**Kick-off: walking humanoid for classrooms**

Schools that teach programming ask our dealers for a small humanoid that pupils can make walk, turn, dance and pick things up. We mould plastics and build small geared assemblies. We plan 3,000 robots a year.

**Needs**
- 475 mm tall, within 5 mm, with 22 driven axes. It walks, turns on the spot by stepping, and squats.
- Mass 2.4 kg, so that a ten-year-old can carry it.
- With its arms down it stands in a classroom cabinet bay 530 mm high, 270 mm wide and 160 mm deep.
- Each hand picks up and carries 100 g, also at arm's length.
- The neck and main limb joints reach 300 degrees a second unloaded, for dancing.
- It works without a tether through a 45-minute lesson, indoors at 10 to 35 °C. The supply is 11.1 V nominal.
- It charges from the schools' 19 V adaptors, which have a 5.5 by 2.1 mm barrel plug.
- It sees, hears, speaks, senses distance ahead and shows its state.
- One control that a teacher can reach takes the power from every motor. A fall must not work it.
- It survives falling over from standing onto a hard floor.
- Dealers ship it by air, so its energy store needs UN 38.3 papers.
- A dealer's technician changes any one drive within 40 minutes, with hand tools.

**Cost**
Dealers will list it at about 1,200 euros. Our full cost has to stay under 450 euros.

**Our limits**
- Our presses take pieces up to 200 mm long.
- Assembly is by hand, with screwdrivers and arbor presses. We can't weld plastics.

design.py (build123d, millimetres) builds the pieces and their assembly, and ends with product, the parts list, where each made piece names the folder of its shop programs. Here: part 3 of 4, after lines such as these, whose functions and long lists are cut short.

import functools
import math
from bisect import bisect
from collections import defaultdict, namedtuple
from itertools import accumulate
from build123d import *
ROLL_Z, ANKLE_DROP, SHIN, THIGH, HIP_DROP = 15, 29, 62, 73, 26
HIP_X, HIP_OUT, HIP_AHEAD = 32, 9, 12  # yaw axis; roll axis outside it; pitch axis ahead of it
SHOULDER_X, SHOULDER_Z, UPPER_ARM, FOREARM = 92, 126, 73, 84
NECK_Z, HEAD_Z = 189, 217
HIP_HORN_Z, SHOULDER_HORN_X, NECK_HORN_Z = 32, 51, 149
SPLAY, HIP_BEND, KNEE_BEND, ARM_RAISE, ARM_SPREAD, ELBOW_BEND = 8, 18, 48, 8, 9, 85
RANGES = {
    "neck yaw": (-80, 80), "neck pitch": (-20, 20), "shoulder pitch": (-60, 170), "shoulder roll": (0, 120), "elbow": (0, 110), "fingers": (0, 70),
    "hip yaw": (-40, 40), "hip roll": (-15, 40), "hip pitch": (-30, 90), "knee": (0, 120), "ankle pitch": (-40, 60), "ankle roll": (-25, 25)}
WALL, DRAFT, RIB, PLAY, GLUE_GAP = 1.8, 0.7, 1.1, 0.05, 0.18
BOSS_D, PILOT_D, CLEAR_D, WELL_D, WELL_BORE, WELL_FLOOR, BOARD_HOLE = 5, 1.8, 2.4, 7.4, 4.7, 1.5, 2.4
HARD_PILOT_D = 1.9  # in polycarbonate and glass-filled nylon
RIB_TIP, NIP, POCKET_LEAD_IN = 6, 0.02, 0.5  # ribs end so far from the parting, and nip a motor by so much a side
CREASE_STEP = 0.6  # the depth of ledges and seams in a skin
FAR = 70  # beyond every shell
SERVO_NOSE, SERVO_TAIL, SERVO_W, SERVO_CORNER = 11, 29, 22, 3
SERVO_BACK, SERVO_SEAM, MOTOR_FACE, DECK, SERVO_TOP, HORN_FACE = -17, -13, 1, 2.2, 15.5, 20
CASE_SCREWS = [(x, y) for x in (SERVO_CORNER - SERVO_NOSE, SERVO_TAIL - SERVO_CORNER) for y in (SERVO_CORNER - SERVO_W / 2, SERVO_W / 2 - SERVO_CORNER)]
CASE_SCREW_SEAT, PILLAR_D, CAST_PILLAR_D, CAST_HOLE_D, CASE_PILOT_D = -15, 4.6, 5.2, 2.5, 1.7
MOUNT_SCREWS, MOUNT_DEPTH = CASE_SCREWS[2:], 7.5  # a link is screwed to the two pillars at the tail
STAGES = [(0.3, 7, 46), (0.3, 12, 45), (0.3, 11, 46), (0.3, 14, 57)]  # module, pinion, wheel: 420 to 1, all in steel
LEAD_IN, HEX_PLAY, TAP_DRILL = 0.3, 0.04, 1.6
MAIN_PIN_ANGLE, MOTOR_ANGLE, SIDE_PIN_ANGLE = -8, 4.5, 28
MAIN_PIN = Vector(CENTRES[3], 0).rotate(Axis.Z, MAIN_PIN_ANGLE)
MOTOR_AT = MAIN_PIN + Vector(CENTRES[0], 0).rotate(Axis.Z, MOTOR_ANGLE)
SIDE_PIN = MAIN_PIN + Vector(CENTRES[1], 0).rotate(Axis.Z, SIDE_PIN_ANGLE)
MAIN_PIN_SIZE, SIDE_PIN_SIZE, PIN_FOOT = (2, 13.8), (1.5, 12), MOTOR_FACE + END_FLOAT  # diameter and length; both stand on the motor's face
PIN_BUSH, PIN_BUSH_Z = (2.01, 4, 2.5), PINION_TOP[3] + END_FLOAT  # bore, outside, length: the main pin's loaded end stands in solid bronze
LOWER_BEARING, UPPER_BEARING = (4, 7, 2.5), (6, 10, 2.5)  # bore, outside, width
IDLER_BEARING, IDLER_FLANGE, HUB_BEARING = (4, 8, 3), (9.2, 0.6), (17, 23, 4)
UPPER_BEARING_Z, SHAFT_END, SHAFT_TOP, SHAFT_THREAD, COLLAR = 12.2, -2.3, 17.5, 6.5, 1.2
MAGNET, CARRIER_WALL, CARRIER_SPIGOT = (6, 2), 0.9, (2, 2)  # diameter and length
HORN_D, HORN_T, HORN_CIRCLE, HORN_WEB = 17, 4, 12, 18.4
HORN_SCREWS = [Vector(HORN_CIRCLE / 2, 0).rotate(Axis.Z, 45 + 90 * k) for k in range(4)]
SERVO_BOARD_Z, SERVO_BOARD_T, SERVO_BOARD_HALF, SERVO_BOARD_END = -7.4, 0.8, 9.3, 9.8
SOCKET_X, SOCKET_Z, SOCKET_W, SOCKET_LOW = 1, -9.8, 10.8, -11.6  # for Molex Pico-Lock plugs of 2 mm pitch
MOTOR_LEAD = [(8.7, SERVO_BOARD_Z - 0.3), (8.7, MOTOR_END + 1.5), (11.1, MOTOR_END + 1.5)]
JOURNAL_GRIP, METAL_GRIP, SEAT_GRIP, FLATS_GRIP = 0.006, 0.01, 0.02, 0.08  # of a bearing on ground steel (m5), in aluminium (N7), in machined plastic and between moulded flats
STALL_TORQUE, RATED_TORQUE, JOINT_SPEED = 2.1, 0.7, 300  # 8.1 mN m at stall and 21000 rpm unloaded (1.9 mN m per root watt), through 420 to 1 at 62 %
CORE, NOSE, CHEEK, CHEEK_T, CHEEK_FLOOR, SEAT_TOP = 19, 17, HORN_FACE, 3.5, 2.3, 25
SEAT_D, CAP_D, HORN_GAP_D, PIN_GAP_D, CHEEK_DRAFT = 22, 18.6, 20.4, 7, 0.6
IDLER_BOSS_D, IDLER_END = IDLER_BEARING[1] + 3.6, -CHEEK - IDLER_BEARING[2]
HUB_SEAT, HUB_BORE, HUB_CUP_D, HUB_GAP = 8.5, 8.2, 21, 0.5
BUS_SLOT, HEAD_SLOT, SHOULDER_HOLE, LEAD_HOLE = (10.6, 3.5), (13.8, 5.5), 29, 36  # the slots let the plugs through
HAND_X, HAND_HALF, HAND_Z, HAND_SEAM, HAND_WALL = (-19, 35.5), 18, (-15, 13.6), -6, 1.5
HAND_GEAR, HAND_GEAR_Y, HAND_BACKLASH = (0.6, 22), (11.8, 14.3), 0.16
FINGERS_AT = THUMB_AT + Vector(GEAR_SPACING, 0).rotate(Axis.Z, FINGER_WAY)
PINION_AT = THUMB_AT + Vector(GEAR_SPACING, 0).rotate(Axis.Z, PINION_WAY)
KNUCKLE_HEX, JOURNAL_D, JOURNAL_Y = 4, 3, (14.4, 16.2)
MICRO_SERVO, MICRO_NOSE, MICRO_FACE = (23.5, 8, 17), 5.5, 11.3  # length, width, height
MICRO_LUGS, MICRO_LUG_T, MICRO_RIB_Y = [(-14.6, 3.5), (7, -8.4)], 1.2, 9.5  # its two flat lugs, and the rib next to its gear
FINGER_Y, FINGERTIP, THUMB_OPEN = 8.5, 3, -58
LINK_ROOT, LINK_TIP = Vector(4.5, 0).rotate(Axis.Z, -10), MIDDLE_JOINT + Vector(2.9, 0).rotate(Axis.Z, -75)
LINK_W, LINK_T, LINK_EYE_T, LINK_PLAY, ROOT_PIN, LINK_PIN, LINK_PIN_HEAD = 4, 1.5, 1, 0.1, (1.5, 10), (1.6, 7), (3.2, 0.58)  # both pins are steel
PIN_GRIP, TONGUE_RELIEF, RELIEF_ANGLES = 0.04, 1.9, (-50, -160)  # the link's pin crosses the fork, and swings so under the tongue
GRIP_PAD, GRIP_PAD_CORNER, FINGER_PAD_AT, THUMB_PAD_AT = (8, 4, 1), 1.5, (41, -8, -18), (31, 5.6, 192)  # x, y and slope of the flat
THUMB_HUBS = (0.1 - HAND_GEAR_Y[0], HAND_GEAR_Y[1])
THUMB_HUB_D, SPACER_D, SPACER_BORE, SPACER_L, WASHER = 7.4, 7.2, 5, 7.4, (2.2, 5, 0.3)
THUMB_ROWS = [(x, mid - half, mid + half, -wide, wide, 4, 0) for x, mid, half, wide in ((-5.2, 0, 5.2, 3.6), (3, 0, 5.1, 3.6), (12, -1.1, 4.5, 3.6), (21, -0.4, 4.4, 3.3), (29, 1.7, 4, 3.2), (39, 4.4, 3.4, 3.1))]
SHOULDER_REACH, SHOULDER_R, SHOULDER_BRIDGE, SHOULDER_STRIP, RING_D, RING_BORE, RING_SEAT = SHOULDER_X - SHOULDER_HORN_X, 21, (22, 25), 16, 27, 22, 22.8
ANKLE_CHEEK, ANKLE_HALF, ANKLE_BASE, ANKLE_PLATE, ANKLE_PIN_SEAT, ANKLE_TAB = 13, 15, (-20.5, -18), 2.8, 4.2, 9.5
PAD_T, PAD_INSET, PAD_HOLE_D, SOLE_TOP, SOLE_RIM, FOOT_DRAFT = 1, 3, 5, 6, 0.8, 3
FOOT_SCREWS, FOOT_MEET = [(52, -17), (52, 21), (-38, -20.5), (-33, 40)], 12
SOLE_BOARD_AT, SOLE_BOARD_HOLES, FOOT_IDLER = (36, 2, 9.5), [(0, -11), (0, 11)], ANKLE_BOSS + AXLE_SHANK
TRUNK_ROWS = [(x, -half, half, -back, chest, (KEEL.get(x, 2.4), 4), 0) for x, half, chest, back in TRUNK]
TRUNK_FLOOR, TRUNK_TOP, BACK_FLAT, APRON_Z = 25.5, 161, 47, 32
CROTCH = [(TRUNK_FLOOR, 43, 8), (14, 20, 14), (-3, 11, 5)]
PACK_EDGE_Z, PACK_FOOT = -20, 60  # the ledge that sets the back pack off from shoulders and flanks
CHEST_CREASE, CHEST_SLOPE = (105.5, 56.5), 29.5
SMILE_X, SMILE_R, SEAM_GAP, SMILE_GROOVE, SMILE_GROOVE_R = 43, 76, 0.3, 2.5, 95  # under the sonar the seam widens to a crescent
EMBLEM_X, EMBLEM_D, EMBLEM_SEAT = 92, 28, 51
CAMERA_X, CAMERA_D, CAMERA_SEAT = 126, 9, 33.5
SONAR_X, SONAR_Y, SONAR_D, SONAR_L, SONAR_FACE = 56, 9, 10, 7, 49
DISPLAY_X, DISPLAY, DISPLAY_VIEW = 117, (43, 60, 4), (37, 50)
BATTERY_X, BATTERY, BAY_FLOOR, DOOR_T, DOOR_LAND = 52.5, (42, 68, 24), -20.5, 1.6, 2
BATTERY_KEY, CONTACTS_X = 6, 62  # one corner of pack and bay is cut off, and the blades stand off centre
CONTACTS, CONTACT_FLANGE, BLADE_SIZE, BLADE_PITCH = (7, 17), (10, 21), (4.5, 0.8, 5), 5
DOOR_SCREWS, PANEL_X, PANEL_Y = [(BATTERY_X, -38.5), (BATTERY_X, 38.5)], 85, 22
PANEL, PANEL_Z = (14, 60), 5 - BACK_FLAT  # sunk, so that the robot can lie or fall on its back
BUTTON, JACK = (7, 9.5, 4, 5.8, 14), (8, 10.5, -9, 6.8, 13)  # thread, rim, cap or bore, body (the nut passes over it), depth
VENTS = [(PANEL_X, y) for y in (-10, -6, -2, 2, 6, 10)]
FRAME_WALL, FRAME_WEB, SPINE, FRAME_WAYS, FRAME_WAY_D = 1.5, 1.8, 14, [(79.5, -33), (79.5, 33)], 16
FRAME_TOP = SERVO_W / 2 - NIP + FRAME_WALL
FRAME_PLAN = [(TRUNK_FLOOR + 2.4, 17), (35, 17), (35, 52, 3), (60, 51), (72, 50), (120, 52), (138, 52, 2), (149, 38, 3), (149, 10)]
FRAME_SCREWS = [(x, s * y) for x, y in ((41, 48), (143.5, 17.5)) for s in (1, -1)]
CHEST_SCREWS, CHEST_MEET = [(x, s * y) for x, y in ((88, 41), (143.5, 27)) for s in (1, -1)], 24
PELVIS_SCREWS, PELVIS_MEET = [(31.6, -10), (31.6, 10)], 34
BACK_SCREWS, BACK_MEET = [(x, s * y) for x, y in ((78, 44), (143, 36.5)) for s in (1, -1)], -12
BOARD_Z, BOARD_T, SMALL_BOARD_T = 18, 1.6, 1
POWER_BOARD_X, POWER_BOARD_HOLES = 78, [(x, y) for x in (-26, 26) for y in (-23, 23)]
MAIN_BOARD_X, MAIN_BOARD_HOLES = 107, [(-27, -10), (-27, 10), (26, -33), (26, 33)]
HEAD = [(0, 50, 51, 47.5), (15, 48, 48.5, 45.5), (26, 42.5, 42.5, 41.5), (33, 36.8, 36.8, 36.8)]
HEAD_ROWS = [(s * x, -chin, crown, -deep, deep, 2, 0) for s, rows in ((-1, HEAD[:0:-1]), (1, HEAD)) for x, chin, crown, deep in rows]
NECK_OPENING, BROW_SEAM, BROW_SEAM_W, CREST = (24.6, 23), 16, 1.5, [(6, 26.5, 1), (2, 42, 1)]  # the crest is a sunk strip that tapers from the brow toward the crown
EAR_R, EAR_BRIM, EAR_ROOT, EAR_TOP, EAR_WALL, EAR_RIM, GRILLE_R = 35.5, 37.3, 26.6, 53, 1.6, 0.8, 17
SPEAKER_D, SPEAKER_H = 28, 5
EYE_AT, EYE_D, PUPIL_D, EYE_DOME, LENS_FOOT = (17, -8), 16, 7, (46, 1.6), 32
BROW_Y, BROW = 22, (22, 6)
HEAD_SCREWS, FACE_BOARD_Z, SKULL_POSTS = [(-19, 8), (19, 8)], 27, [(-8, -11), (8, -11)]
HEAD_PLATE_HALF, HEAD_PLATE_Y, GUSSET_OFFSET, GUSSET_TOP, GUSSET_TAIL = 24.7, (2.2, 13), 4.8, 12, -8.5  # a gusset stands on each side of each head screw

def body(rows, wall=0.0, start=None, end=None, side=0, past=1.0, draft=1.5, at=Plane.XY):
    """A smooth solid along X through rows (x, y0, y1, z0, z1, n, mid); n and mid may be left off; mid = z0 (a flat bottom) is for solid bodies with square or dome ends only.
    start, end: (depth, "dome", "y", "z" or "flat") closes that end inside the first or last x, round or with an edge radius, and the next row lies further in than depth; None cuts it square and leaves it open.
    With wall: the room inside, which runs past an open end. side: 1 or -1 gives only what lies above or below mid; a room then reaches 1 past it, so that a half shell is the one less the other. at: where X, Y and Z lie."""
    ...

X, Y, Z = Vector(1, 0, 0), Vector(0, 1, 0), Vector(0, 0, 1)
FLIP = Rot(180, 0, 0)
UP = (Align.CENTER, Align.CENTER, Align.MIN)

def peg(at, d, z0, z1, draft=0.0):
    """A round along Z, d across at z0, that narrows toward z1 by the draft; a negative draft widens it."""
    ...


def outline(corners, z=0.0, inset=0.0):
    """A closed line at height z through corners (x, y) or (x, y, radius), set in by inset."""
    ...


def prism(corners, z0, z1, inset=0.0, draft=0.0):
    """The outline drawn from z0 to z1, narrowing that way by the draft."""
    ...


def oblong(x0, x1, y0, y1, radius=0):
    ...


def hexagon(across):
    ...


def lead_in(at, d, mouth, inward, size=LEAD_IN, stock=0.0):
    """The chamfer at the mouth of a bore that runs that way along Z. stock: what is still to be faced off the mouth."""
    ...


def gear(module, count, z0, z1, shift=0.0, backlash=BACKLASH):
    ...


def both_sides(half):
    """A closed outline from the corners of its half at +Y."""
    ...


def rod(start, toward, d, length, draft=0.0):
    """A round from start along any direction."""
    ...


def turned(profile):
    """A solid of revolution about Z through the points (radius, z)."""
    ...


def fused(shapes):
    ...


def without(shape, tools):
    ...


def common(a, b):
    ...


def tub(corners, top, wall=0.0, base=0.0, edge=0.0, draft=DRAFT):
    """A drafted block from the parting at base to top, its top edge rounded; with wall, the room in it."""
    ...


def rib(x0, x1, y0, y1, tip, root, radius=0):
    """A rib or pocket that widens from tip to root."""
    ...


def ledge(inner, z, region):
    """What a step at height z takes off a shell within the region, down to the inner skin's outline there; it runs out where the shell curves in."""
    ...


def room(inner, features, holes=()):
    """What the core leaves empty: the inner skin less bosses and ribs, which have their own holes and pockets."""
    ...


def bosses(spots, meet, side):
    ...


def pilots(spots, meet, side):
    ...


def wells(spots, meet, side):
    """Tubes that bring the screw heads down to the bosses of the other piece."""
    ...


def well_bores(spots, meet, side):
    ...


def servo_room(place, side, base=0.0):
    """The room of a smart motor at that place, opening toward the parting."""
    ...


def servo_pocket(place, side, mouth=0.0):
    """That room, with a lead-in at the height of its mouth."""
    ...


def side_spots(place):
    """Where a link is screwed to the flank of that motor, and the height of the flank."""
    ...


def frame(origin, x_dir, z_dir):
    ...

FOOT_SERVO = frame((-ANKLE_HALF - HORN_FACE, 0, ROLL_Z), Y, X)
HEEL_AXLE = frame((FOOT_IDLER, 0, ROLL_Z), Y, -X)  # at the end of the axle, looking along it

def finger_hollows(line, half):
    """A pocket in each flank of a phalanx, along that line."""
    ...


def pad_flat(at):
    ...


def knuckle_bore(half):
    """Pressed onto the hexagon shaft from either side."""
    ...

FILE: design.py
def make_thumb():
    """Its hubs keep it between gear and wall."""
    with BuildPart() as thumb:
        add(body(THUMB_ROWS, start=(-THUMB_ROWS[0][0], "z"), end=(FINGERTIP, "dome")))
        add([*finger_hollows([(4.2, 0), (12, -1.1), (19.5, -0.6)], 1.9), *finger_hollows([(21.5, -0.3), (29, 1.6), (34, 2.9)], 1.4), pad_flat(THUMB_PAD_AT)], mode=Mode.SUBTRACT)
        for end in THUMB_HUBS:
            add(peg((0, 0), THUMB_HUB_D, 0, end, DRAFT))
            add(peg((0, 0), KNUCKLE_HEX + 0.9, math.copysign(THUMB_ROWS[0][4], end), end, -DRAFT), mode=Mode.SUBTRACT)
        add(knuckle_bore(THUMB_ROWS[0][4]), mode=Mode.SUBTRACT)
    return thumb.part


def make_finger_link():
    """Its root is shut in between spacer and finger; its tip is thinned for the head of the pin that holds it on the fingertip."""
    long = (LINK_TIP - LINK_ROOT).length
    with BuildPart() as link:
        with BuildSketch(), Locations((long / 2, 0)):
            SlotCenterToCenter(long, LINK_W)
        extrude(amount=LINK_T / 2, both=True)
        add(prism(oblong(long - LINK_W / 2, FAR, -LINK_W, LINK_W), LINK_T / 2 - LINK_EYE_T, -LINK_T, draft=-15), mode=Mode.SUBTRACT)
        add([peg((x, 0), d + LINK_PLAY, -LINK_T, LINK_T) for x, (d, _) in ((0, ROOT_PIN), (long, LINK_PIN))], mode=Mode.SUBTRACT)
    return link.part


def make_link_pin():
    (d, long), (head, high) = LINK_PIN, LINK_PIN_HEAD
    with BuildPart() as pin:
        add([peg((0, 0), head, 0, high), peg((0, 0), d, 0, -long)])
        chamfer(pin.edges().sort_by(Axis.Z)[0], d / 10)
    return pin.part


def make_block(size, radius):
    """A pad, or the outside of the display."""
    with BuildPart() as block:
        with BuildSketch():
            RectangleRounded(size[0], size[1], radius)
        extrude(amount=size[2])
    return block.part


SPACER_TOP = HAND_Z[1] - HAND_WALL - FINGERS_AT.Y


def spacer_pilot(out=0.0):
    return rod((0, SPACER_BORE / 2 - 0.3, 0), Y, PILOT_D, SPACER_TOP - SPACER_BORE / 2 + 0.3 + out)


def make_finger_spacer():
    """Stands still between the two fingers, clear of their shaft: it is screwed to the back of the hand, and holds the pin that both links turn on."""
    post = both_sides([(SPACER_TOP, 4.8), (SPACER_TOP - 1.5, 4.8), (SPACER_TOP - 1.5, 2.4, 0.6), (1, 2.4)])
    with BuildPart() as spacer:
        with BuildSketch():
            Circle(SPACER_D / 2)
            with Locations(LINK_ROOT):
                Circle(ROOT_PIN[0] / 2 + 1.35)
            add(Rot(0, 0, 90) * Face(outline(post[::-1])))
        extrude(amount=SPACER_L / 2, both=True, taper=DRAFT)
        add([peg((0, 0), SPACER_BORE, -SPACER_L, SPACER_L), peg(LINK_ROOT, ROOT_PIN[0] - PIN_GRIP, -SPACER_L, SPACER_L), spacer_pilot(1)], mode=Mode.SUBTRACT)
        add([lead_in(LINK_ROOT, ROOT_PIN[0], s * SPACER_L / 2, -s, 0.2) for s in (1, -1)], mode=Mode.SUBTRACT)
    return spacer.part


def make_knuckle_shaft():
    shoulder, end = JOURNAL_Y
    with BuildPart() as shaft:
        with BuildSketch():
            RegularPolygon(KNUCKLE_HEX / 2, 6, major_radius=False)
        extrude(amount=shoulder, both=True)
        Cylinder(JOURNAL_D / 2, 2 * end)
        chamfer(shaft.edges().filter_by(lambda edge: abs(edge.center().Z) > end - 0.01), LEAD_IN)
    return shaft.part


def make_hand_gear():
    with BuildPart() as wheel:
        add(gear(*HAND_GEAR, 0, HAND_GEAR_Y[1] - HAND_GEAR_Y[0], backlash=HAND_BACKLASH))
        add([prism(hexagon(KNUCKLE_HEX + HEX_PLAY), -1, 5), lead_in((0, 0), KNUCKLE_HEX + 0.2, HAND_GEAR_Y[1] - HAND_GEAR_Y[0], -1)], mode=Mode.SUBTRACT)
    return wheel.part


def make_micro_servo():
    """A flat servo with one lug at its tail and one under its foot."""
    (long, wide, high), half = MICRO_SERVO, MICRO_LUG_T / 2
    flat = frame((-PINION_AT.X, 0, -MICRO_FACE), X, -Y)  # the hand's plan
    with BuildPart() as case:
        add(prism(oblong(MICRO_NOSE - long, MICRO_NOSE, -wide / 2, wide / 2, 0.8), -high, 0))
        for (x, y), (along, up) in zip(MICRO_LUGS, ((3, 0), (0, 3))):
            add(flat * prism(oblong(x - 2.3, x + 2.3 + along, y - 2.3, y + 2.3 + up, 2), -half, half).cut(peg((x, y), CLEAR_D - 0.1, -half, half)))
        add(peg((0, 0), KNUCKLE_HEX + 1.1, -4, 0), mode=Mode.SUBTRACT)
    return case.part


def make_micro_output():
    foot, top = (y - MICRO_FACE for y in HAND_GEAR_Y)
    with BuildPart() as output:
        add([peg((0, 0), KNUCKLE_HEX + 1, -3.95, foot), prism(hexagon(KNUCKLE_HEX), foot, top - 0.1)])
        add(peg((0, 0), 2, top - 7, top), mode=Mode.SUBTRACT)
    return output.part


# ---------------------------------------------------------------- Trunk

HIP_YAW_SERVOS = [frame((HIP_HORN_Z + HORN_FACE, s * HIP_X, 0), -s * Y, -X) for s in (-1, 1)]
SHOULDER_SERVOS = [frame((SHOULDER_Z, s * (SHOULDER_HORN_X - HORN_FACE), 0), -X, s * Y) for s in (-1, 1)]
NECK_SERVO = frame((NECK_HORN_Z - HORN_FACE, 0, 0), Z, X)
TRUNK_SERVOS = [*HIP_YAW_SERVOS, *SHOULDER_SERVOS, NECK_SERVO]
HUB_FOOT = HORN_FACE + HUB_GAP
HUB_END = HUB_FOOT + HUB_BEARING[2] + 1.2
HUB_HOUSING_D = HUB_BEARING[1] + 2 * FRAME_WALL


def board_posts(side):
    x, holes = (POWER_BOARD_X, POWER_BOARD_HOLES) if side > 0 else (MAIN_BOARD_X, MAIN_BOARD_HOLES)
    return [(x + a, b) for a, b in holes]


def frame_skin(side, wall=0.0):
    """A blister over each of the five motors and their bearings, and a spine from the hips to between the shoulders."""
    blisters = []
    for place in TRUNK_SERVOS:
        box = servo_room(place, side).bounding_box()
        top = (box.max.Z if side > 0 else box.min.Z) + side * FRAME_WALL
        blisters.append(tub(oblong(box.min.X - FRAME_WALL, box.max.X + FRAME_WALL, box.min.Y - FRAME_WALL, box.max.Y + FRAME_WALL, 1.5), top, wall))
        blisters.append(common(place * peg((0, 0), HUB_HOUSING_D - 2 * wall, SERVO_TOP + wall + 0.3, HUB_END - wall / 2), prism(oblong(0, 200, -FAR, FAR), -side * bool(wall), side * FAR)))
    return fused([*blisters, tub(oblong(HIP_HORN_Z + 36, SHOULDER_Z + SERVO_NOSE, -SPINE, SPINE), side * FRAME_TOP, wall)])


def frame_rooms(side):
    rooms = [servo_pocket(place, side) for place in TRUNK_SERVOS]
    bore, lip = (HUB_BEARING[1] - FLATS_GRIP) / 2, HUB_BEARING[1] / 2 - 0.9  # the halves nip the bearing
    seat = [(0, SERVO_TOP - 1), (HORN_D / 2 + 0.7, SERVO_TOP - 1), (HORN_D / 2 + 0.7, SERVO_TOP + 1.8), (lip, SERVO_TOP + 2), (lip, HUB_FOOT - PLAY), (bore, HUB_FOOT - PLAY)]
    seat += [(bore, HUB_END - 1.15), (lip, HUB_END - 1.15), (lip, HUB_END + 1), (0, HUB_END + 1)]
    spine = rib(HIP_HORN_Z + 39, NECK_HORN_Z - 39, 3.5 - SPINE, SPINE - 3.5, side * SERVO_W / 2, -side)
    return [*rooms, spine, *(place * turned(seat) for place in TRUNK_SERVOS)]


def frame_windows(side):
    """Over the bus sockets of the motors. Those of the neck's motor face sideways: both halves are open there, right up to the shoulder motors."""
    boxes = [(place * prism(oblong(SOCKET_X - SOCKET_W / 2, SOCKET_X + SOCKET_W / 2, -15, 15), SOCKET_LOW - 0.5, SERVO_BOARD_Z + 0.5)).bounding_box() for place in TRUNK_SERVOS[:4]]
    windows = [rib(b.min.X, b.max.X, b.min.Y, b.max.Y, side * 9, side * 20) for b in boxes]
    neck, half = NECK_HORN_Z - HORN_FACE + SOCKET_LOW - 0.5, SHOULDER_HORN_X - HORN_FACE + SERVO_BACK + 0.3
    return windows + [rib(neck, neck + 5.5, -half, half, SOCKET_X + SOCKET_W / 2 + 1 if side > 0 else -20, -side)]


def frame_wells():
    return [(CHEST_SCREWS, CHEST_MEET), (PELVIS_SCREWS, PELVIS_MEET)]


def make_frame(side):
    """Front or back half of the inner frame, which clamps five motors and their bearings."""
    web = side * FRAME_WEB
    with BuildPart() as half:
        add(prism(both_sides(FRAME_PLAN), 0, web))
        add(frame_skin(side))
        add([peg(at, BOSS_D, side * BOARD_Z, side * 12, -DRAFT) for at in board_posts(side)])
        if side > 0:
            add([peg(at, WELL_D, meet, 1, -DRAFT) for spots, meet in frame_wells() for at in spots])
            add([peg(at, BOSS_D, 9, 1, -DRAFT) for at in FRAME_SCREWS])
            add([peg(at, HARD_PILOT_D, 0, 9, DRAFT) for at in FRAME_SCREWS], mode=Mode.SUBTRACT)
            add([peg(at, WELL_BORE, meet - WELL_FLOOR, -1, -DRAFT).fuse(peg(at, CLEAR_D, meet - 2, meet)) for spots, meet in frame_wells() for at in spots], mode=Mode.SUBTRACT)
        else:
            add([peg(at, BOSS_D, BACK_MEET, -1, -DRAFT) for at in BACK_SCREWS])
            fence = prism(centred(CONTACTS_X, CONTACT_FLANGE, 0.5, 1.3), 0.5 - FRAME_TOP, -FRAME_TOP - 1.2)  # round both ends of the battery contacts
            add(without(fence, [prism(oblong(0, FAR, -3, 3), 0, -FAR)]))
            add(prism(centred(CONTACTS_X, CONTACT_FLANGE, 0.5, GLUE_GAP / 2), -FRAME_TOP, -FRAME_TOP - 1.3, draft=-15), mode=Mode.SUBTRACT)
            add([peg(at, HARD_PILOT_D, BACK_MEET, 0, DRAFT) for at in BACK_SCREWS] + [peg(at, CLEAR_D, 0, web) for at in FRAME_SCREWS], mode=Mode.SUBTRACT)
            add([peg(at, WELL_BORE + 0.6, 0, web) for spots, _ in frame_wells() for at in spots], mode=Mode.SUBTRACT)
        add([peg(at, HARD_PILOT_D, side * BOARD_Z, side * 12.2) for at in board_posts(side)], mode=Mode.SUBTRACT)
        add([*frame_rooms(side), *frame_windows(side), *(peg(at, FRAME_WAY_D, -3, 3) for at in FRAME_WAYS)], mode=Mode.SUBTRACT)
    return half.part

@functools.cache
def trunk_skin(side, wall=0.0):
    """The chest has a sloping facet under the neck and a pointed apron; the back has a flat for display and door."""
    plan = both_sides([(TRUNK_TOP, FAR), (TRUNK_FLOOR, FAR), *(CROTCH if side > 0 else [])])
    skin = common(body(TRUNK_ROWS, wall, side=side), prism(plan, -2 * side, FAR if side > 0 else wall - BACK_FLAT, wall, DRAFT))
    facet = Pos(CHEST_CREASE[0], 0, CHEST_CREASE[1]) * Rot(0, CHEST_SLOPE, 0) * prism(oblong(-30, 100, -100, 100), -wall, 30)
    return without(skin, [facet]) if side > 0 else skin


def smile(gap=0.0):
    """The curved seam between chest and pelvis cover."""
    return peg((SMILE_X + SMILE_R, 0), 2 * (SMILE_R + gap) + 1, -2, FAR, 0.6)


def smile_groove():
    crescent = without(rib(SMILE_X - 5, SMILE_X + 20, -FAR, FAR, 30, FAR), [peg((SMILE_X + SMILE_GROOVE + SMILE_GROOVE_R, 0), 2 * SMILE_GROOVE_R, 29, FAR + 1, DRAFT)])
    return without(crescent, [trunk_skin(1, CREASE_STEP)])


def trunk_notches(side):
    """Half holes for the five hubs, wide enough for the leads that swing round with them."""
    holes = [place * peg((0, 0), SHOULDER_HOLE, HUB_END, HUB_END + 14) for place in SHOULDER_SERVOS]
    holes += [place * peg((0, 0), HUB_HOUSING_D + 0.6 if side > 0 else LEAD_HOLE, HORN_FACE + 2, HUB_END + 3) for place in HIP_YAW_SERVOS]
    return holes + [NECK_SERVO * peg((0, 0), LEAD_HOLE, HUB_END + 2, HUB_END + 14)]


def chest_sockets():
    """(place, diameter, foot) of emblem, camera and sonar; each stands in a tube behind its hole."""
    sonar = [((SONAR_X, s * SONAR_Y), SONAR_D, SONAR_FACE - SONAR_L) for s in (1, -1)]
    return [((EMBLEM_X, 0), EMBLEM_D, EMBLEM_SEAT - 1.2), ((CAMERA_X, 0), CAMERA_D, CAMERA_SEAT), *sonar]


def chest_holes():
    holes = [peg(at, d + 0.27, foot - 1, FAR, DRAFT) for at, d, foot in chest_sockets()[1:]]
    return holes + [peg((EMBLEM_X, 0), EMBLEM_D + 0.1, EMBLEM_SEAT, FAR, -DRAFT).fuse(peg((EMBLEM_X, 0), EMBLEM_D - 3, EMBLEM_SEAT - 3, EMBLEM_SEAT))]


def make_chest():
    inside = bosses(CHEST_SCREWS, CHEST_MEET, 1) + [peg(at, d + 2.6, foot, FAR, -DRAFT) for at, d, foot in chest_sockets()]
    with BuildPart() as chest:
        add(trunk_skin(1))
        add(room(trunk_skin(1, WALL), inside, pilots(CHEST_SCREWS, CHEST_MEET, 1)), mode=Mode.SUBTRACT)
        add(smile(), mode=Mode.INTERSECT)
        add([*trunk_notches(1), *chest_holes(), smile_groove()], mode=Mode.SUBTRACT)
    return chest.part


def hip_room():
    """Behind the apron the hips turn."""
    return rib(-20, TRUNK_FLOOR - 0.1, -FAR, FAR, APRON_Z, -2)


def make_pelvis():
    floor = rib(TRUNK_FLOOR + 0.45, TRUNK_FLOOR + 1.95, -FAR, FAR, -1.5, FAR)
    with BuildPart() as pelvis:
        add(trunk_skin(1))
        add(room(trunk_skin(1, WALL), [floor, *bosses(PELVIS_SCREWS, PELVIS_MEET, 1)], pilots(PELVIS_SCREWS, PELVIS_MEET, 1)), mode=Mode.SUBTRACT)
        add([smile(SEAM_GAP), hip_room(), *trunk_notches(1)], mode=Mode.SUBTRACT)
    return pelvis.part


def centred(x, size, radius, grow=0.0):
    return oblong(x - size[0] / 2 - grow, x + size[0] / 2 + grow, -size[1] / 2 - grow, size[1] / 2 + grow, radius + grow)


DOOR = (BATTERY[0] + 2 * DOOR_LAND + 1, 2 * DOOR_SCREWS[1][1] + 7)


def battery_outline(grow=0.0):
    *corners, (x, y, radius), last = centred(BATTERY_X, BATTERY, 1.5, grow)
    cut = BATTERY_KEY + grow * (2 - math.sqrt(2))
    return [*corners, (x, y - cut, radius), (x - cut, y, radius), last]


def panel_recess(grow=0.0):
    return prism(centred(PANEL_X, PANEL, 5, grow), PANEL_Z + grow, -FAR, draft=-2)


def back_openings():
    """Battery bay with the door's rebate and the window for the contacts, display window, and the sunk panel of button, socket and vents."""
    bay = prism(battery_outline(0.3), BAY_FLOOR, -FAR, draft=-0.5)
    rebate = prism(centred(BATTERY_X, DOOR, 4, 0.15), DOOR_T - BACK_FLAT, -FAR, draft=-1)
    vents = [prism(oblong(x - 4, x + 4, y - 0.9, y + 0.9, 0.8), PANEL_Z + 3, PANEL_Z - 1) for x, y in VENTS]
    panel = [peg((PANEL_X, s * PANEL_Y), d, PANEL_Z + 3, PANEL_Z - 1) for s, d in ((1, BUTTON[0] + 0.1), (-1, JACK[0] + 0.1))]
    contacts = prism(centred(CONTACTS_X, CONTACTS, 0.5, 0.15), BAY_FLOOR - 0.1, BAY_FLOOR + 2, draft=-15)
    pilot = [peg(at, PILOT_D, -BACK_FLAT, 10 - BACK_FLAT) for at in DOOR_SCREWS]
    return [fused([bay, rebate, contacts, *pilot]), prism(centred(DISPLAY_X, DISPLAY_VIEW, 1), 3 - BACK_FLAT, -FAR, draft=-3), panel_recess(), *vents, *panel]


def pack_ledge():
    return ledge(trunk_skin(-1, CREASE_STEP), PACK_EDGE_Z, (PACK_FOOT, TRUNK_TOP + 5, -FAR, FAR))


def make_back():
    bay = prism(battery_outline(1.8), BAY_FLOOR + 1.5, -FAR, draft=-0.5)
    rebate = prism(centred(BATTERY_X, DOOR, 4, 1.5), DOOR_T + 1.5 - BACK_FLAT, -FAR)
    bezel = prism(centred(DISPLAY_X, DISPLAY, 0.5, 1.4), WALL + 2.5 - BACK_FLAT, -FAR)
    web = rib(BATTERY_X - 2.2, BATTERY_X + 2.2, DOOR_SCREWS[0][1], DOOR_SCREWS[1][1], 8.4 - BACK_FLAT, -FAR)
    inside = [bay, rebate, bezel, web, panel_recess(WALL), *bosses(DOOR_SCREWS, 8.5 - BACK_FLAT, -1), *wells(BACK_SCREWS, BACK_MEET, -1)]
    with BuildPart() as back:
        add(trunk_skin(-1))
        add(room(trunk_skin(-1, WALL), inside, [prism(centred(DISPLAY_X, DISPLAY, 0.5, 0.15), 0, -FAR)]), mode=Mode.SUBTRACT)
        add([*trunk_notches(-1), *back_openings(), *well_bores(BACK_SCREWS, BACK_MEET, -1), pack_ledge()], mode=Mode.SUBTRACT)
    return back.part


def make_door():
    with BuildPart() as door:
        add(prism(centred(BATTERY_X, DOOR, 4), DOOR_T - BACK_FLAT, -BACK_FLAT, draft=1))
        add([rib(BATTERY_X - 14, BATTERY_X + 14, y - RIB / 2, y + RIB / 2, BAY_FLOOR - BATTERY[2] - PLAY, 1 - BACK_FLAT) for y in (-20, 0, 20)])
        add([peg(at, CLEAR_D, -BACK_FLAT, 2 - BACK_FLAT) for at in DOOR_SCREWS], mode=Mode.SUBTRACT)
    return door.part


def make_emblem():
    r, rim, bezel = EMBLEM_D / 2, 4.5, 1.4
    with BuildPart() as emblem:
        with BuildSketch(Plane.XZ):
            with BuildLine():
                Polyline((0, rim + 0.6), (r - 1.5, rim - 1.2), (r - 1.4, 0), (r, 0), (r - 0.1, rim + 1), (r - bezel, rim + 1), (r - bezel - 0.3, rim + 0.4))
                RadiusArc((r - bezel - 0.3, rim + 0.4), (1, rim + 2.2), -46)
                Polyline((1, rim + 2.2), (0, rim + 2.2), (0, rim + 0.6))
            make_face()
        revolve(axis=Axis.Z)
    return emblem.part


def blades():
    """Plus, thermistor and minus."""
    return [Pos(0, k * BLADE_PITCH) * prism(centred(CONTACTS_X, BLADE_SIZE, 0), BAY_FLOOR, BAY_FLOOR - BLADE_SIZE[2]) for k in (-1, 0, 1)]


def make_battery_contacts():
    """It stands on the frame, so that the back comes off without it; its nose comes through the floor of the bay, which holds it down."""
    with BuildPart() as block:
        add([prism(centred(CONTACTS_X, CONTACT_FLANGE, 0.5), -FRAME_TOP, BAY_FLOOR + 1.6), prism(centred(CONTACTS_X, CONTACTS, 0.5), -FRAME_TOP, BAY_FLOOR)])
        add(blades())
    return block.part


def make_battery():
    """It goes straight onto the blades in the floor of the bay, and only one way round."""
    with BuildPart() as pack:
        add(prism(battery_outline(), BAY_FLOOR, BAY_FLOOR - BATTERY[2]))
        chamfer(pack.faces().sort_by(Axis.Z)[-1].edges(), 1)
        add(blades(), mode=Mode.SUBTRACT)
    return pack.part


def make_camera():
    with BuildPart() as camera:
        add([prism(oblong(-6, 6, -6, 6, 1), -2, 0), peg((0, 0), CAMERA_D, 0, 8)])
        add(turned([(0, 7), (1.5, 7), (3, 8), (0, 8)]), mode=Mode.SUBTRACT)
    return camera.part


def make_sonar():
    with BuildPart() as sonar:
        Cylinder(SONAR_D / 2, SONAR_L, align=UP)
        add(peg((0, 0), SONAR_D - 2, SONAR_L - 0.5, SONAR_L), mode=Mode.SUBTRACT)
    return sonar.part


def make_panel_part(thread, head, high, body_d, deep):
    """Button or charging socket: its rim outside the panel at z = 0, its body inside."""
    with BuildPart() as part:
        add([peg((0, 0), head, 0, 1.5), peg((0, 0), thread, -6, 0), peg((0, 0), body_d, -deep, -6)])
        add(peg((0, 0), 4.5, 1.5, high) if high > 0 else peg((0, 0), 5.6, high, 1.5).cut(peg((0, 0), 2, high, 0)), mode=Mode.ADD if high > 0 else Mode.SUBTRACT)
    return part.part


def make_panel_nut(thread):
    with BuildPart() as nut:
        add(prism(hexagon(thread + 3), 0, 2))
        Hole(thread / 2)
    return nut.part


# ---------------------------------------------------------------- Head

HEAD_SERVO = frame((0, NECK_Z - HEAD_Z, 0), Y, X)
EAR_PLACES = [frame((0, 0, 0), Y, s * X) for s in (1, -1)]
EYE_PLACES = [Pos(s * EYE_AT[0], EYE_AT[1], 0) * Rot(0, 0, math.degrees(math.atan2(EYE_AT[1], s * EYE_AT[0]))) for s in (1, -1)]
BROW_OUTLINE = oblong(-BROW[0] / 2, BROW[0] / 2, BROW_Y - BROW[1] / 2, BROW_Y + BROW[1] / 2, BROW[1] / 2 - 0.3)
TRAY_FLOOR = SERVO_W / 2 - NIP


@functools.cache
def head_skin(side, wall=0.0):
    return body(HEAD_ROWS, wall, side=side, draft=1)


def ear_grooves():
    """The ear's brim lies in a groove that face and skull close round it."""
    lip = EAR_ROOT + EAR_WALL
    groove = [(0, EAR_ROOT - 3), (EAR_R - 1.7, EAR_ROOT - 3), (EAR_R - 1.7, EAR_ROOT - 0.35), (EAR_BRIM + 0.15, EAR_ROOT - PLAY), (EAR_BRIM + 0.15, lip + PLAY)]
    return [place * turned(groove + [(EAR_R + 0.1, lip + 0.2), (EAR_R + 0.1, 40), (0, 40)]) for place in EAR_PLACES]


def ear_bevels():
    """The shells' edge round each ear."""
    edge = HEAD[-1][0]
    return [place * turned([(EAR_R - 0.5, edge + 0.2), (EAR_R + 3, edge - 1.2), (EAR_R + 3, 40), (EAR_R - 0.5, 40)]) for place in EAR_PLACES]


def ear_collars():
    return [place * turned([(0, EAR_ROOT - 1.3), (EAR_R - 2, EAR_ROOT - 1.3), (50, EAR_ROOT - 2.6), (50, 40), (0, 40)]) for place in EAR_PLACES]


def neck_notch(side):
    wide, deep = NECK_OPENING
    return frame((0, -FAR, 0), X, Y) * prism([(-wide - 0.4, side * 2), (-wide, -side * deep, 9), (wide, -side * deep, 9), (wide + 0.4, side * 2)], 0, FAR - 20)


def face_holes():
    eye = peg((0, 0), EYE_D, LENS_FOOT - 1, FAR, DRAFT).fuse(peg((0, 0), EYE_D + 2.2, LENS_FOOT + 1.2, LENS_FOOT - 6, -1))
    return [*(place * eye for place in EYE_PLACES), prism(BROW_OUTLINE, LENS_FOOT - 1, FAR, draft=0.5), peg((0, -30), 1.5, 25, FAR)]


def make_face_shell():
    sockets = [place * peg((0, 0), EYE_D + 2.4, LENS_FOOT + 1.2, FAR, -DRAFT) for place in EYE_PLACES] + [prism(BROW_OUTLINE, LENS_FOOT + 1.2, FAR, -1.1, -0.5)]
    meet = FACE_BOARD_Z + SMALL_BOARD_T
    lines = oblong(-EAR_R, EAR_R, BROW_SEAM - BROW_SEAM_W / 2, BROW_SEAM + BROW_SEAM_W / 2), [*CREST, *((-x, y, r) for x, y, r in CREST[::-1])]
    sunk = [without(prism(corners, 15, FAR, draft=-0.5), [head_skin(1, CREASE_STEP)]) for corners in lines]
    with BuildPart() as face:
        add(head_skin(1))
        add(room(head_skin(1, WALL), [*ear_collars(), *sockets, *bosses(HEAD_SCREWS, meet, 1)], pilots(HEAD_SCREWS, meet, 1)), mode=Mode.SUBTRACT)
        add([*ear_grooves(), *ear_bevels(), neck_notch(1), *face_holes(), *sunk], mode=Mode.SUBTRACT)
    return face.part


def make_skull():
    posts = [peg(at, 5.6, -TRAY_FLOOR, -FAR, -DRAFT) for at in SKULL_POSTS]
    bores = [peg(at, 3.4, -TRAY_FLOOR, -FAR, DRAFT) for at in SKULL_POSTS]
    with BuildPart() as skull:
        add(head_skin(-1))
        add(room(head_skin(-1, WALL), [*ear_collars(), *posts, *wells(HEAD_SCREWS, TRAY_FLOOR, -1)], bores), mode=Mode.SUBTRACT)
        add([peg(at, WELL_D - 0.3, TRAY_FLOOR, 0, -DRAFT) for at in HEAD_SCREWS])
        add([*ear_grooves(), *ear_bevels(), neck_notch(-1), *well_bores(HEAD_SCREWS, TRAY_FLOOR, -1)], mode=Mode.SUBTRACT)
    return skull.part


def tray_skin(wall=0.0):
    box = servo_room(HEAD_SERVO, 1, -7).bounding_box()
    return tub(oblong(box.min.X - 1.4, box.max.X + 1.4, box.min.Y - 1.4, box.max.Y + 1.4, 1.4), TRAY_FLOOR + FRAME_WALL, wall, -9)


def tray_slots():
    """Open to the back: for the horn and the axle."""
    axis = NECK_Z - HEAD_Z
    horn = frame((SERVO_TOP - 1, axis, 0), Y, X) * prism([(-9.6, -12), (9.6, -12), (9.3, 9.3, 9), (-9.3, 9.3, 9)], 0, 3)
    return [horn, rib(SERVO_BACK - 3, SERVO_BACK + 1, axis - PIN_GAP_D / 2, axis + PIN_GAP_D / 2, PIN_GAP_D / 2, -10)]


def head_gussets():
    """Brace the plate from behind against the tray's top wall; the skull's screw tubes pass between them."""
    foot = HEAD_PLATE_Y[0]
    with BuildPart() as slope:
        with BuildSketch(Plane.YZ):
            Polygon((foot, GUSSET_TAIL), (GUSSET_TOP, TRAY_FLOOR), (foot, TRAY_FLOOR + FRAME_WALL / 2), align=None)
        extrude(amount=FAR, both=True)
    spots = [x + s * GUSSET_OFFSET for x, _ in HEAD_SCREWS for s in (1, -1)]
    return [common(rib(x - RIB / 2, x + RIB / 2, 0, FAR, GUSSET_TAIL - 1, TRAY_FLOOR + FRAME_WALL), slope.part) for x in spots]


def make_head_frame():
    """A tray round the nodding motor, with a braced plate and two spacers that carry the face board and the shells."""
    top, half, (low, high) = TRAY_FLOOR + FRAME_WALL, HEAD_PLATE_HALF, HEAD_PLATE_Y
    with BuildPart() as tray:
        add(tray_skin())
        add(Solid.make_loft([outline(oblong(-25.3, 25.3, 1.3, 2.7), -9), outline(oblong(-25, 25, 1.55, 2.95), top)], ruled=True))
        add(prism([(-half, low), (half, low), (half, high, 0.8), (-half, high, 0.8)], TRAY_FLOOR, top))
        add(head_gussets())
        add([peg(at, BOSS_D + 0.6, FACE_BOARD_Z, top - 0.5, -DRAFT) for at in HEAD_SCREWS])
        add([servo_pocket(HEAD_SERVO, 1, -9), *tray_slots(), *(peg(at, CLEAR_D, FACE_BOARD_Z, TRAY_FLOOR, -DRAFT) for at in HEAD_SCREWS)], mode=Mode.SUBTRACT)
        add(rib(SOCKET_LOW - 0.5, SERVO_BOARD_Z + 0.5, NECK_Z - HEAD_Z + SOCKET_X - SOCKET_W / 2, NECK_Z - HEAD_Z + SOCKET_X + SOCKET_W / 2, TRAY_FLOOR - 1, top + 1), mode=Mode.SUBTRACT)
    return tray.part


def make_ear():
    """A red dome on a narrow rim, that a lamp lights from inside; Z runs outward from the middle of the head."""
    brim, collar = EAR_ROOT + EAR_WALL, EAR_TOP - 5
    with BuildPart() as ear:
        with BuildSketch(Plane.XZ):
            with BuildLine():
                Polyline((EAR_R - EAR_WALL - EAR_RIM, 35), (EAR_R - EAR_WALL, EAR_ROOT), (EAR_BRIM, EAR_ROOT), (EAR_BRIM, brim), (EAR_R, brim), (EAR_R - 0.1, 35), (EAR_R - EAR_RIM, 35.2))
                ThreePointArc((EAR_R - EAR_RIM, 35.2), (30.3, 46.4), (GRILLE_R + 2, EAR_TOP))
                Polyline((GRILLE_R + 2, EAR_TOP), (GRILLE_R - 0.06, EAR_TOP - 0.6), (GRILLE_R, collar), (GRILLE_R + 1.3, collar), (GRILLE_R + 1.5, EAR_TOP - EAR_WALL))
                ThreePointArc((GRILLE_R + 1.5, EAR_TOP - EAR_WALL), (29.1, 45.3), (EAR_R - EAR_WALL - EAR_RIM, 35))
            make_face()
        revolve(axis=Axis.Z)
    return ear.part


GRILLE_FOOT, SPEAKER_SEAT = EAR_TOP - 6.2, EAR_TOP - 4


def make_grille():
    r, top = GRILLE_R - GLUE_GAP / 2, EAR_TOP - 1.4
    with BuildPart() as grille:
        outer = [(r + 1.2, GRILLE_FOOT), (r + 1.2, EAR_TOP - 5), (r, EAR_TOP - 5), (r - 0.05, top), (8, top - 0.4), (7, top + 0.8), (0, top + 1.2)]
        inner = [(0, top - 0.3), (6.3, top - 0.6), (7.3, top - 1.7), (SPEAKER_D / 2 - 1.5, top - 1.5), (SPEAKER_D / 2 - 1.5, SPEAKER_SEAT), (SPEAKER_D / 2 + PLAY, SPEAKER_SEAT), (SPEAKER_D / 2 + PLAY, GRILLE_FOOT)]
        add(turned(outer + inner))
        with Locations((0, 0, EAR_TOP)), PolarLocations(10.3, 14):
            Hole(1.5, 3.6)
    return grille.part


def make_speaker():
    with BuildPart() as speaker:
        add(turned([(0, -1.8), (SPEAKER_D / 2 - 2, -0.6), (SPEAKER_D / 2 - 2, 0), (SPEAKER_D / 2, 0), (SPEAKER_D / 2, -1.1), (11, -3.1), (6.75, -3.1), (6.75, -SPEAKER_H), (0, -SPEAKER_H)]))
    return speaker.part


def eye_dome(sunk=0.0):
    radius, centre = EYE_DOME
    return Pos(-math.hypot(*EYE_AT), 0, centre) * Rot(0, -90, 0) * Solid.make_sphere(radius - sunk)


def make_eye():
    """A lit ring, flush with the face; X points away from the middle of the face."""
    with BuildPart() as eye:
        add(peg((0, 0), EYE_D - GLUE_GAP, LENS_FOOT - 1, FAR, DRAFT))
        add(eye_dome(), mode=Mode.INTERSECT)
        split(bisect_by=Plane.XY.offset(LENS_FOOT))
        add(peg((0, 0), EYE_D + 2, LENS_FOOT, LENS_FOOT + 1.2))
        add([common(peg((0, 0), EYE_D - 2.8, LENS_FOOT - 1, FAR, DRAFT), eye_dome(2.5)), peg((0, 0), PUPIL_D, LENS_FOOT, FAR)], mode=Mode.SUBTRACT)
    return eye.part


PUPIL_FOOT = 39


def make_pupil():
    with BuildPart() as pupil:
        add(peg((0, 0), PUPIL_D - GLUE_GAP, PUPIL_FOOT, FAR))
        add(eye_dome(), mode=Mode.INTERSECT)
        add(common(peg((0, 0), PUPIL_D - 2.6, PUPIL_FOOT, FAR, 1), eye_dome(1.4)), mode=Mode.SUBTRACT)
    return pupil.part


def make_brow():
    with BuildPart() as brow:
        add(prism(BROW_OUTLINE, LENS_FOOT - 1, FAR, GLUE_GAP / 2, 0.5))
        add(head_skin(1, -0.5), mode=Mode.INTERSECT)
        split(bisect_by=Plane.XY.offset(LENS_FOOT))
        add(prism(BROW_OUTLINE, LENS_FOOT, LENS_FOOT + 1.2, -1))
        add(common(prism(BROW_OUTLINE, LENS_FOOT - 1, FAR, 1.3, 0.5), head_skin(1, WALL)), mode=Mode.SUBTRACT)
    return brow.part


# Where the plugs stand on each board
LEFT_PLUGS = {"hip": (-16, -25), "leg": (-1.5, -24.5), "arm": (13, -25), "sonar": (-25, -9)}
POWER_PLUGS = {f"{side} {name}": (x, s * y) for name, (x, y) in LEFT_PLUGS.items() for side, s in (("left", 1), ("right", -1))} | {"neck": (26, 0), "battery": (-9, -4), "link": (-7, 8)}
MAIN_PLUGS = {"link": (-12, -32), "display": (-4, 0), "camera": (-27, 25.5), "head": (26, -13), "button": (-21, -14), "adaptor": (26, 22), "pack": (-17, 13)}
FACE_PLUG, SPEAKER_PLUG, SOLE_PLUG = (-8, -12), (18, -1), (5, 0)
POWER_BOARD, MAIN_BOARD = oblong(-30, 30, -29, 29, 2), oblong(-31, 31, -37, 37, 2)
FACE_BOARD, SOLE_BOARD = [(-24, -17, 5), (24, -17, 5), (24, 14, 3), (12, 26, 3), (-12, 26, 3), (-24, 14, 3)], oblong(-10, 10, -15, 15, 2)


# ---------------------------------------------------------------- Putting it together

places, bodies = defaultdict(list), defaultdict(list, torso=[])
joins, joints, loops, couples, drives, order, cables = [], [], [], [], [], [], []
Servo = namedtuple("Servo", "group place horn_place case_body out_body")


def put(piece, body_name, place):
    """One more copy of a piece on a body; gives the copy's name."""
    places[piece].append(place)
    name = f"{piece}-{len(places[piece])}"
    bodies[body_name].append(name)
    return name


def copies(piece, shape):
    return [place * shape for place in places[piece]]


def way(place, direction):
    return (place * Pos(direction)).position - place.position


def step(names, place, direction=Z, travel=60):
    """Pieces that come in from that direction of the place."""
    return {"put": [names] if isinstance(names, str) else list(names), "from": list(way(place, direction)), "travel": travel}


def group(name, base, *steps):
    """What is built aside on a base piece; gives the name that it is put in by."""
    order.append({"group": name, "steps": [{"put": [base] if isinstance(base, str) else base}, *steps]})
    return f"@{name}"


def seats(place, spots, z, side=1):
    """Where screws stand whose heads bear at height z and face that side."""
    return [place * Pos(*tuple(at)[:2], z) * Rot(90 - 90 * side, 0, 0) for at in spots]


def fasten(piece, body_name, where, travel=60):
    where = list(where)
    return step([put(piece, body_name, seat) for seat in where], where[0], travel=travel)


def fit(piece, body_name, place, onto, direction=Z, how="glue"):
    """The step that glues, presses or snaps one piece into another."""
    name = put(piece, body_name, place)
    joins.append([name, onto, how])
    return step(name, place, direction)


def bearing(kind, inner_body, outer_body, place):
    return [put(f"{kind} inner ring", inner_body, place), put(f"{kind} outer ring", outer_body, place)]


def hinge(name, on, moves, place, axis, travel=None):
    joint = {"name": name, "type": "hinge", "on": on, "moves": moves, "at": list(place.position), "axis": list(axis)}
    joints.append(joint | ({"range": list(travel)} if travel else {}))


def wire(corners, d, finish):
    """A cable through corners (body, point), bent at each to a little over three diameters."""
    ways = [(b[1] - a[1]).normalized() for a, b in zip(corners, corners[1:])]
    through = [(*corners[0], ways[0])]
    for (name, at), into, out in zip(corners[1:], ways, ways[1:]):
        reach = 3.4 * d * math.tan(math.radians(into.get_angle(out)) / 2)
        through += [(name, at - into * reach, into), (name, at + out * reach, out)]
    through.append((*corners[-1], ways[-1]))
    cables.append({"d": d, "finish": finish, "through": [[name, list(at), list(heading)] for name, at, heading in through]})


def meshed(angle, count, toward, other_count):
    """The angle of a gear that lies toward that direction from one that stands at angle."""
    return toward + 180 + (180 - count * (angle - toward)) / other_count


def gear_train(joint, case_body, place, axis, output, turn, sense):
    """Three wheels on their pinions and the motor's shaft, from the output back. Gives the shaft, and the steps in the order of assembly."""
    train = [("Third", MAIN_PIN, MAIN_PIN_ANGLE), ("Second", SIDE_PIN, SIDE_PIN_ANGLE), ("First", MAIN_PIN, SIDE_PIN_ANGLE + 180), ("Motor", MOTOR_AT, MOTOR_ANGLE)]
    steps, driver, wheel = [], joint, output
    for (stage, at, toward), (_, small, large) in zip(train, STAGES[::-1]):
        turn, name = meshed(turn, large, toward, small) % 360, f"{joint} {stage.lower()} shaft"
        spot = place * Pos(at) * Rot(0, 0, turn)
        pinion = put(f"{stage} pinion", name, spot)
        hinge(name, case_body, name, spot, axis)
        couples.append({"follows": name, "drive": driver, "ratio": -sense * large / small, "between": [pinion, wheel]})
        driver, sense = name, 1
        if stage != "Motor":
            wheel = put(f"{stage} wheel", name, spot)
            joins.append([wheel, pinion, "press"])
            steps.insert(0, step(group(name, pinion, step(wheel, place, -Z, 15)), place, travel=25))
    return pinion, steps


def smart_motor(joint, on, moves, case_body, place, link, axis, travel):
    """A driven joint with its smart motor. The horn's key lies along the link that it is screwed to."""
    out_body, plane = moves if case_body == on else on, Plane(place)
    along = Plane(link).x_dir if abs(Plane(link).z_dir.dot(plane.z_dir)) > 0.5 else Plane(link).z_dir
    turn = round(plane.x_dir.get_signed_angle(along, plane.z_dir)) % 180
    horn_place = place * Rot(0, 0, turn)
    hinge(joint, on, moves, place, axis, travel)
    for y in (-1.8, 1.8):
        wire([(case_body, (place * Pos(x, y, z)).position) for x, z in MOTOR_LEAD], 0.5, "red plastic" if y > 0 else "black plastic")
    case, cover, back = (put(piece, case_body, place) for piece in ("Servo case", "Gear cover", "Back cover"))
    output, horn = (put(piece, out_body, horn_place) for piece in ("Output gear", "Horn"))
    motor = put("Motor", case_body, place * Pos(MOTOR_AT))
    pins = [put(piece, case_body, place * Pos(at) * Pos(0, 0, PIN_FOOT)) for piece, at in (("Gear pin", MAIN_PIN), ("Side pin", SIDE_PIN))]
    lower = bearing("Lower bearing", out_body, case_body, place * Pos(0, 0, DECK - LOWER_BEARING[2]))
    upper = bearing("Upper bearing", out_body, case_body, place * Pos(0, 0, UPPER_BEARING_Z))
    shaft, gears = gear_train(joint, case_body, place, axis, output, turn, 1 if case_body == on else -1)
    drives.append({"joint": joint, "by": [motor, shaft], "rated": RATED_TORQUE, "peak": STALL_TORQUE, "speed": JOINT_SPEED})
    joins.extend([[motor, case, "glue"], [lower[1], case, "press"], [upper[1], cover, "press"]])
    carrier = put("Magnet carrier", out_body, place)
    joins.extend([[lower[0], output, "press"], [upper[0], output, "press"], [horn, output, "press"], [carrier, output, "glue"]])
    bushed = group(f"{joint} cover", cover, fit("Pin bush", case_body, place * Pos(MAIN_PIN) * Pos(0, 0, PIN_BUSH_Z), cover, -Z, "press"))
    magnet = group(f"{joint} magnet", carrier, fit("Magnet", out_body, place * Pos(0, 0, SHAFT_END - CARRIER_WALL - MAGNET[1]), carrier, -Z))
    # The horn is pressed on while the shaft's other end can still stand on an anvil
    built = group(
        joint, case, step(lower, place), step([motor, shaft], place, -Z), step(pins, place), *gears, step(output, place), step(upper, place), step(bushed, place),
        step(horn, place), fasten("Horn screw", out_body, seats(place, [(0, 0)], HORN_WEB)), step(magnet, place, -Z),
        step(put("Servo board", case_body, place * Pos(0, 0, SERVO_BOARD_Z)), place, -Z), step(back, place, -Z),
        fasten("Case screw", case_body, seats(place, CASE_SCREWS, CASE_SCREW_SEAT, -1)))
    return Servo(built, place, horn_place, case_body, out_body)


def horn_screws(servo, piece="Horn screw", floor=CHEEK_FLOOR):
    return fasten(piece, servo.out_body, seats(servo.horn_place, HORN_SCREWS, HORN_FACE + floor))


def idler(axle_body, cheek, cheek_body, end, flange_out=True):
    """An axle that ends at that place, and its ball bearing in the far cheek. Gives the step of each.
    The bearing is pressed in by its outer ring only, and slides on the axle."""
    rings = bearing("Idler bearing", axle_body, cheek_body, end if flange_out else end * Pos(0, 0, IDLER_BEARING[2]) * FLIP)
    joins.append([rings[1], cheek, "press"])
    return step(put("Idler axle", axle_body, end), end, -Z, 80), step(rings, end, -Z if flange_out else Z, 70)


def motor_idler(servo, cheek, flange_out=False):
    """The same, screwed into a motor's back."""
    return idler(servo.case_body, cheek, servo.out_body, servo.place * Pos(0, 0, IDLER_END), flange_out)


def mount_screws(servo, floor=WELL_FLOOR):
    return fasten("Shell screw", servo.case_body, seats(servo.place, MOUNT_SCREWS, SERVO_TOP + floor))


def side_screws(servo, link, place, at):
    """Those of a motor that lies on its side at that place in the link."""
    spots, flank = side_spots(place)
    return fasten("Board screw", servo.case_body, map(at, seats(link, spots, flank - WELL_FLOOR, -1)))


def in_yoke(servo, yoke):
    """The steps that fix a motor between the cheeks of a one-piece yoke."""
    return [horn_screws(servo), *motor_idler(servo, yoke, True)]


def cap(servo, cheek, along, piece="Joint cap", side=1):
    """along: the way that the cheek runs. side: 1 over the horn, -1 over the idler."""
    return fit(piece, servo.out_body, frame(servo.place.position, along, way(servo.place, Z * side)), cheek, how="snap")


def both_caps(servo, yoke, link, piece="Joint cap"):
    return [cap(servo, yoke, way(link, Z), piece, side) for side in (1, -1)]


def on_hub(servo, piece, place):
    """A trunk motor with its yoke and the bearing that takes the limb's bending. Gives the group and the yoke."""
    yoke = put(piece, servo.out_body, place)
    rings = bearing("Hub bearing", servo.out_body, servo.case_body, servo.place * Pos(0, 0, HUB_FOOT))
    joins.append([rings[0], yoke, "press"])
    return group(servo.out_body, yoke, step(rings, servo.place, -Z), step(servo.group, servo.place, -Z), horn_screws(servo, "Hub screw", HUB_SEAT)), yoke


def limb_screws(body_name, place, spots, meet, at):
    return fasten("Shell screw", body_name, map(at, seats(place, spots, meet - WELL_FLOOR, -1)))


LIMB, UPRIGHT, FORWARD = frame((0, 0, 0), -Z, X), frame((0, 0, 0), Z, -Y), frame((0, 0, 0), -Y, Z)
SIDES = {"left": lambda place: place, "right": lambda place: frame(*(Vector(-v.X, v.Y, v.Z) for v in (place.position, way(place, X), way(place, Z))))}
POSE = {"shoulder pitch": ARM_RAISE, "shoulder roll": ARM_SPREAD, "elbow": ELBOW_BEND, "hip roll": SPLAY, "hip pitch": HIP_BEND, "knee": KNEE_BEND, "ankle pitch": KNEE_BEND - HIP_BEND, "ankle roll": SPLAY}


def leg_links(trunk):
    yoke = trunk * Pos(HIP_X, 0, 0)
    hip = yoke * Pos(HIP_OUT, 0, 0) * Rot(0, -SPLAY, 0) * Pos(-HIP_OUT, -HIP_AHEAD, -HIP_DROP)
    thigh = hip * Rot(-HIP_BEND, 0, 0)
    shin = thigh * Pos(0, 0, -THIGH) * Rot(KNEE_BEND, 0, 0)
    ankle = shin * Pos(0, 0, -SHIN) * Rot(HIP_BEND - KNEE_BEND, 0, 0)
    foot = ankle * Pos(0, 0, -ANKLE_DROP) * Rot(0, SPLAY, 0) * Pos(0, 0, -ROLL_Z)
    return yoke * frame((0, 0, HIP_HORN_Z), X, -Z), hip * LIMB, thigh * LIMB, shin * LIMB, ankle, foot * FORWARD


STANCE = Pos(0, 0, -leg_links(Pos())[-1].position.Z)
HIP_YOKE, HIP_UNIT, THIGH_LINK, SHIN_LINK, ANKLE_LINK, FOOT_LINK = leg_links(STANCE)
SHOULDER = STANCE * Pos(SHOULDER_X, 0, SHOULDER_Z) * Rot(-ARM_RAISE, 0, 0)
SHOULDER_YOKE = SHOULDER * Pos(-SHOULDER_REACH, 0, 0) * LIMB
ARM_LINK = SHOULDER * Rot(0, -ARM_SPREAD, 0) * LIMB
FOREARM_LINK = ARM_LINK * Pos(UPPER_ARM, 0, 0) * Rot(0, 0, -ELBOW_BEND)
HAND_LINK = FOREARM_LINK * Pos(FOREARM, 0, 0)
TRUNK_LINK, NECK_YOKE, HEAD_LINK = STANCE * UPRIGHT, STANCE * frame((0, 0, NECK_HORN_Z), Y, Z), STANCE * frame((0, 0, HEAD_Z), X, -Y)


def travel(joint):
    return [limit - POSE.get(joint, 0) for limit in RANGES[joint]]


def limb_motor(side, joint, on, moves, carried, place, link, axis):
    """A smart motor on one side of the robot; carried: its case is on the link that moves."""
    on, moves, at = on if on == "torso" else f"{side} {on}", f"{side} {moves}", SIDES[side]
    axis = axis if side == "left" else Vector(axis.X, -axis.Y, -axis.Z)
    return smart_motor(f"{side} {joint}", on, moves, moves if carried else on, at(place), at(link), axis, travel(joint))


def build_foot(side, roll):
    at, name, title = SIDES[side], f"{side} foot", side.title()
    link, lamp = at(FOOT_LINK), FOOT_LINK * Pos(SOLE_BOARD_AT)
    yoke = put(f"{title} ankle yoke", roll.out_body, at(ANKLE_LINK))
    sole, shell = put(f"{title} sole", name, link), put(f"{title} foot", name, link)
    over_yoke = {"put": [shell], "path": [list(at(Pos(x, 0, z)).position) for x, z in ((0, 10), (-4, 12), (-4, 60))]}  # the yoke leans inward
    return yoke, group(
        name, roll.group, step(yoke, link, X), horn_screws(roll, floor=ANKLE_PLATE), step(sole, link, -Z), *idler(roll.out_body, sole, name, at(FOOT_LINK * HEEL_AXLE)),
        side_screws(roll, FOOT_LINK, FOOT_SERVO, at), step(put("Sole board", name, at(lamp)), link), fasten("Board screw", name, map(at, seats(lamp, SOLE_BOARD_HOLES, SMALL_BOARD_T))),
        over_yoke, limb_screws(name, FOOT_LINK, FOOT_SCREWS, FOOT_MEET, at),
        fit("Sole pad", name, link if side == "left" else link * Pos(0, 0, PAD_T) * FLIP, sole, -Z if side == "left" else Z),
        fit(f"{title} toe bumper", name, link, shell, X))
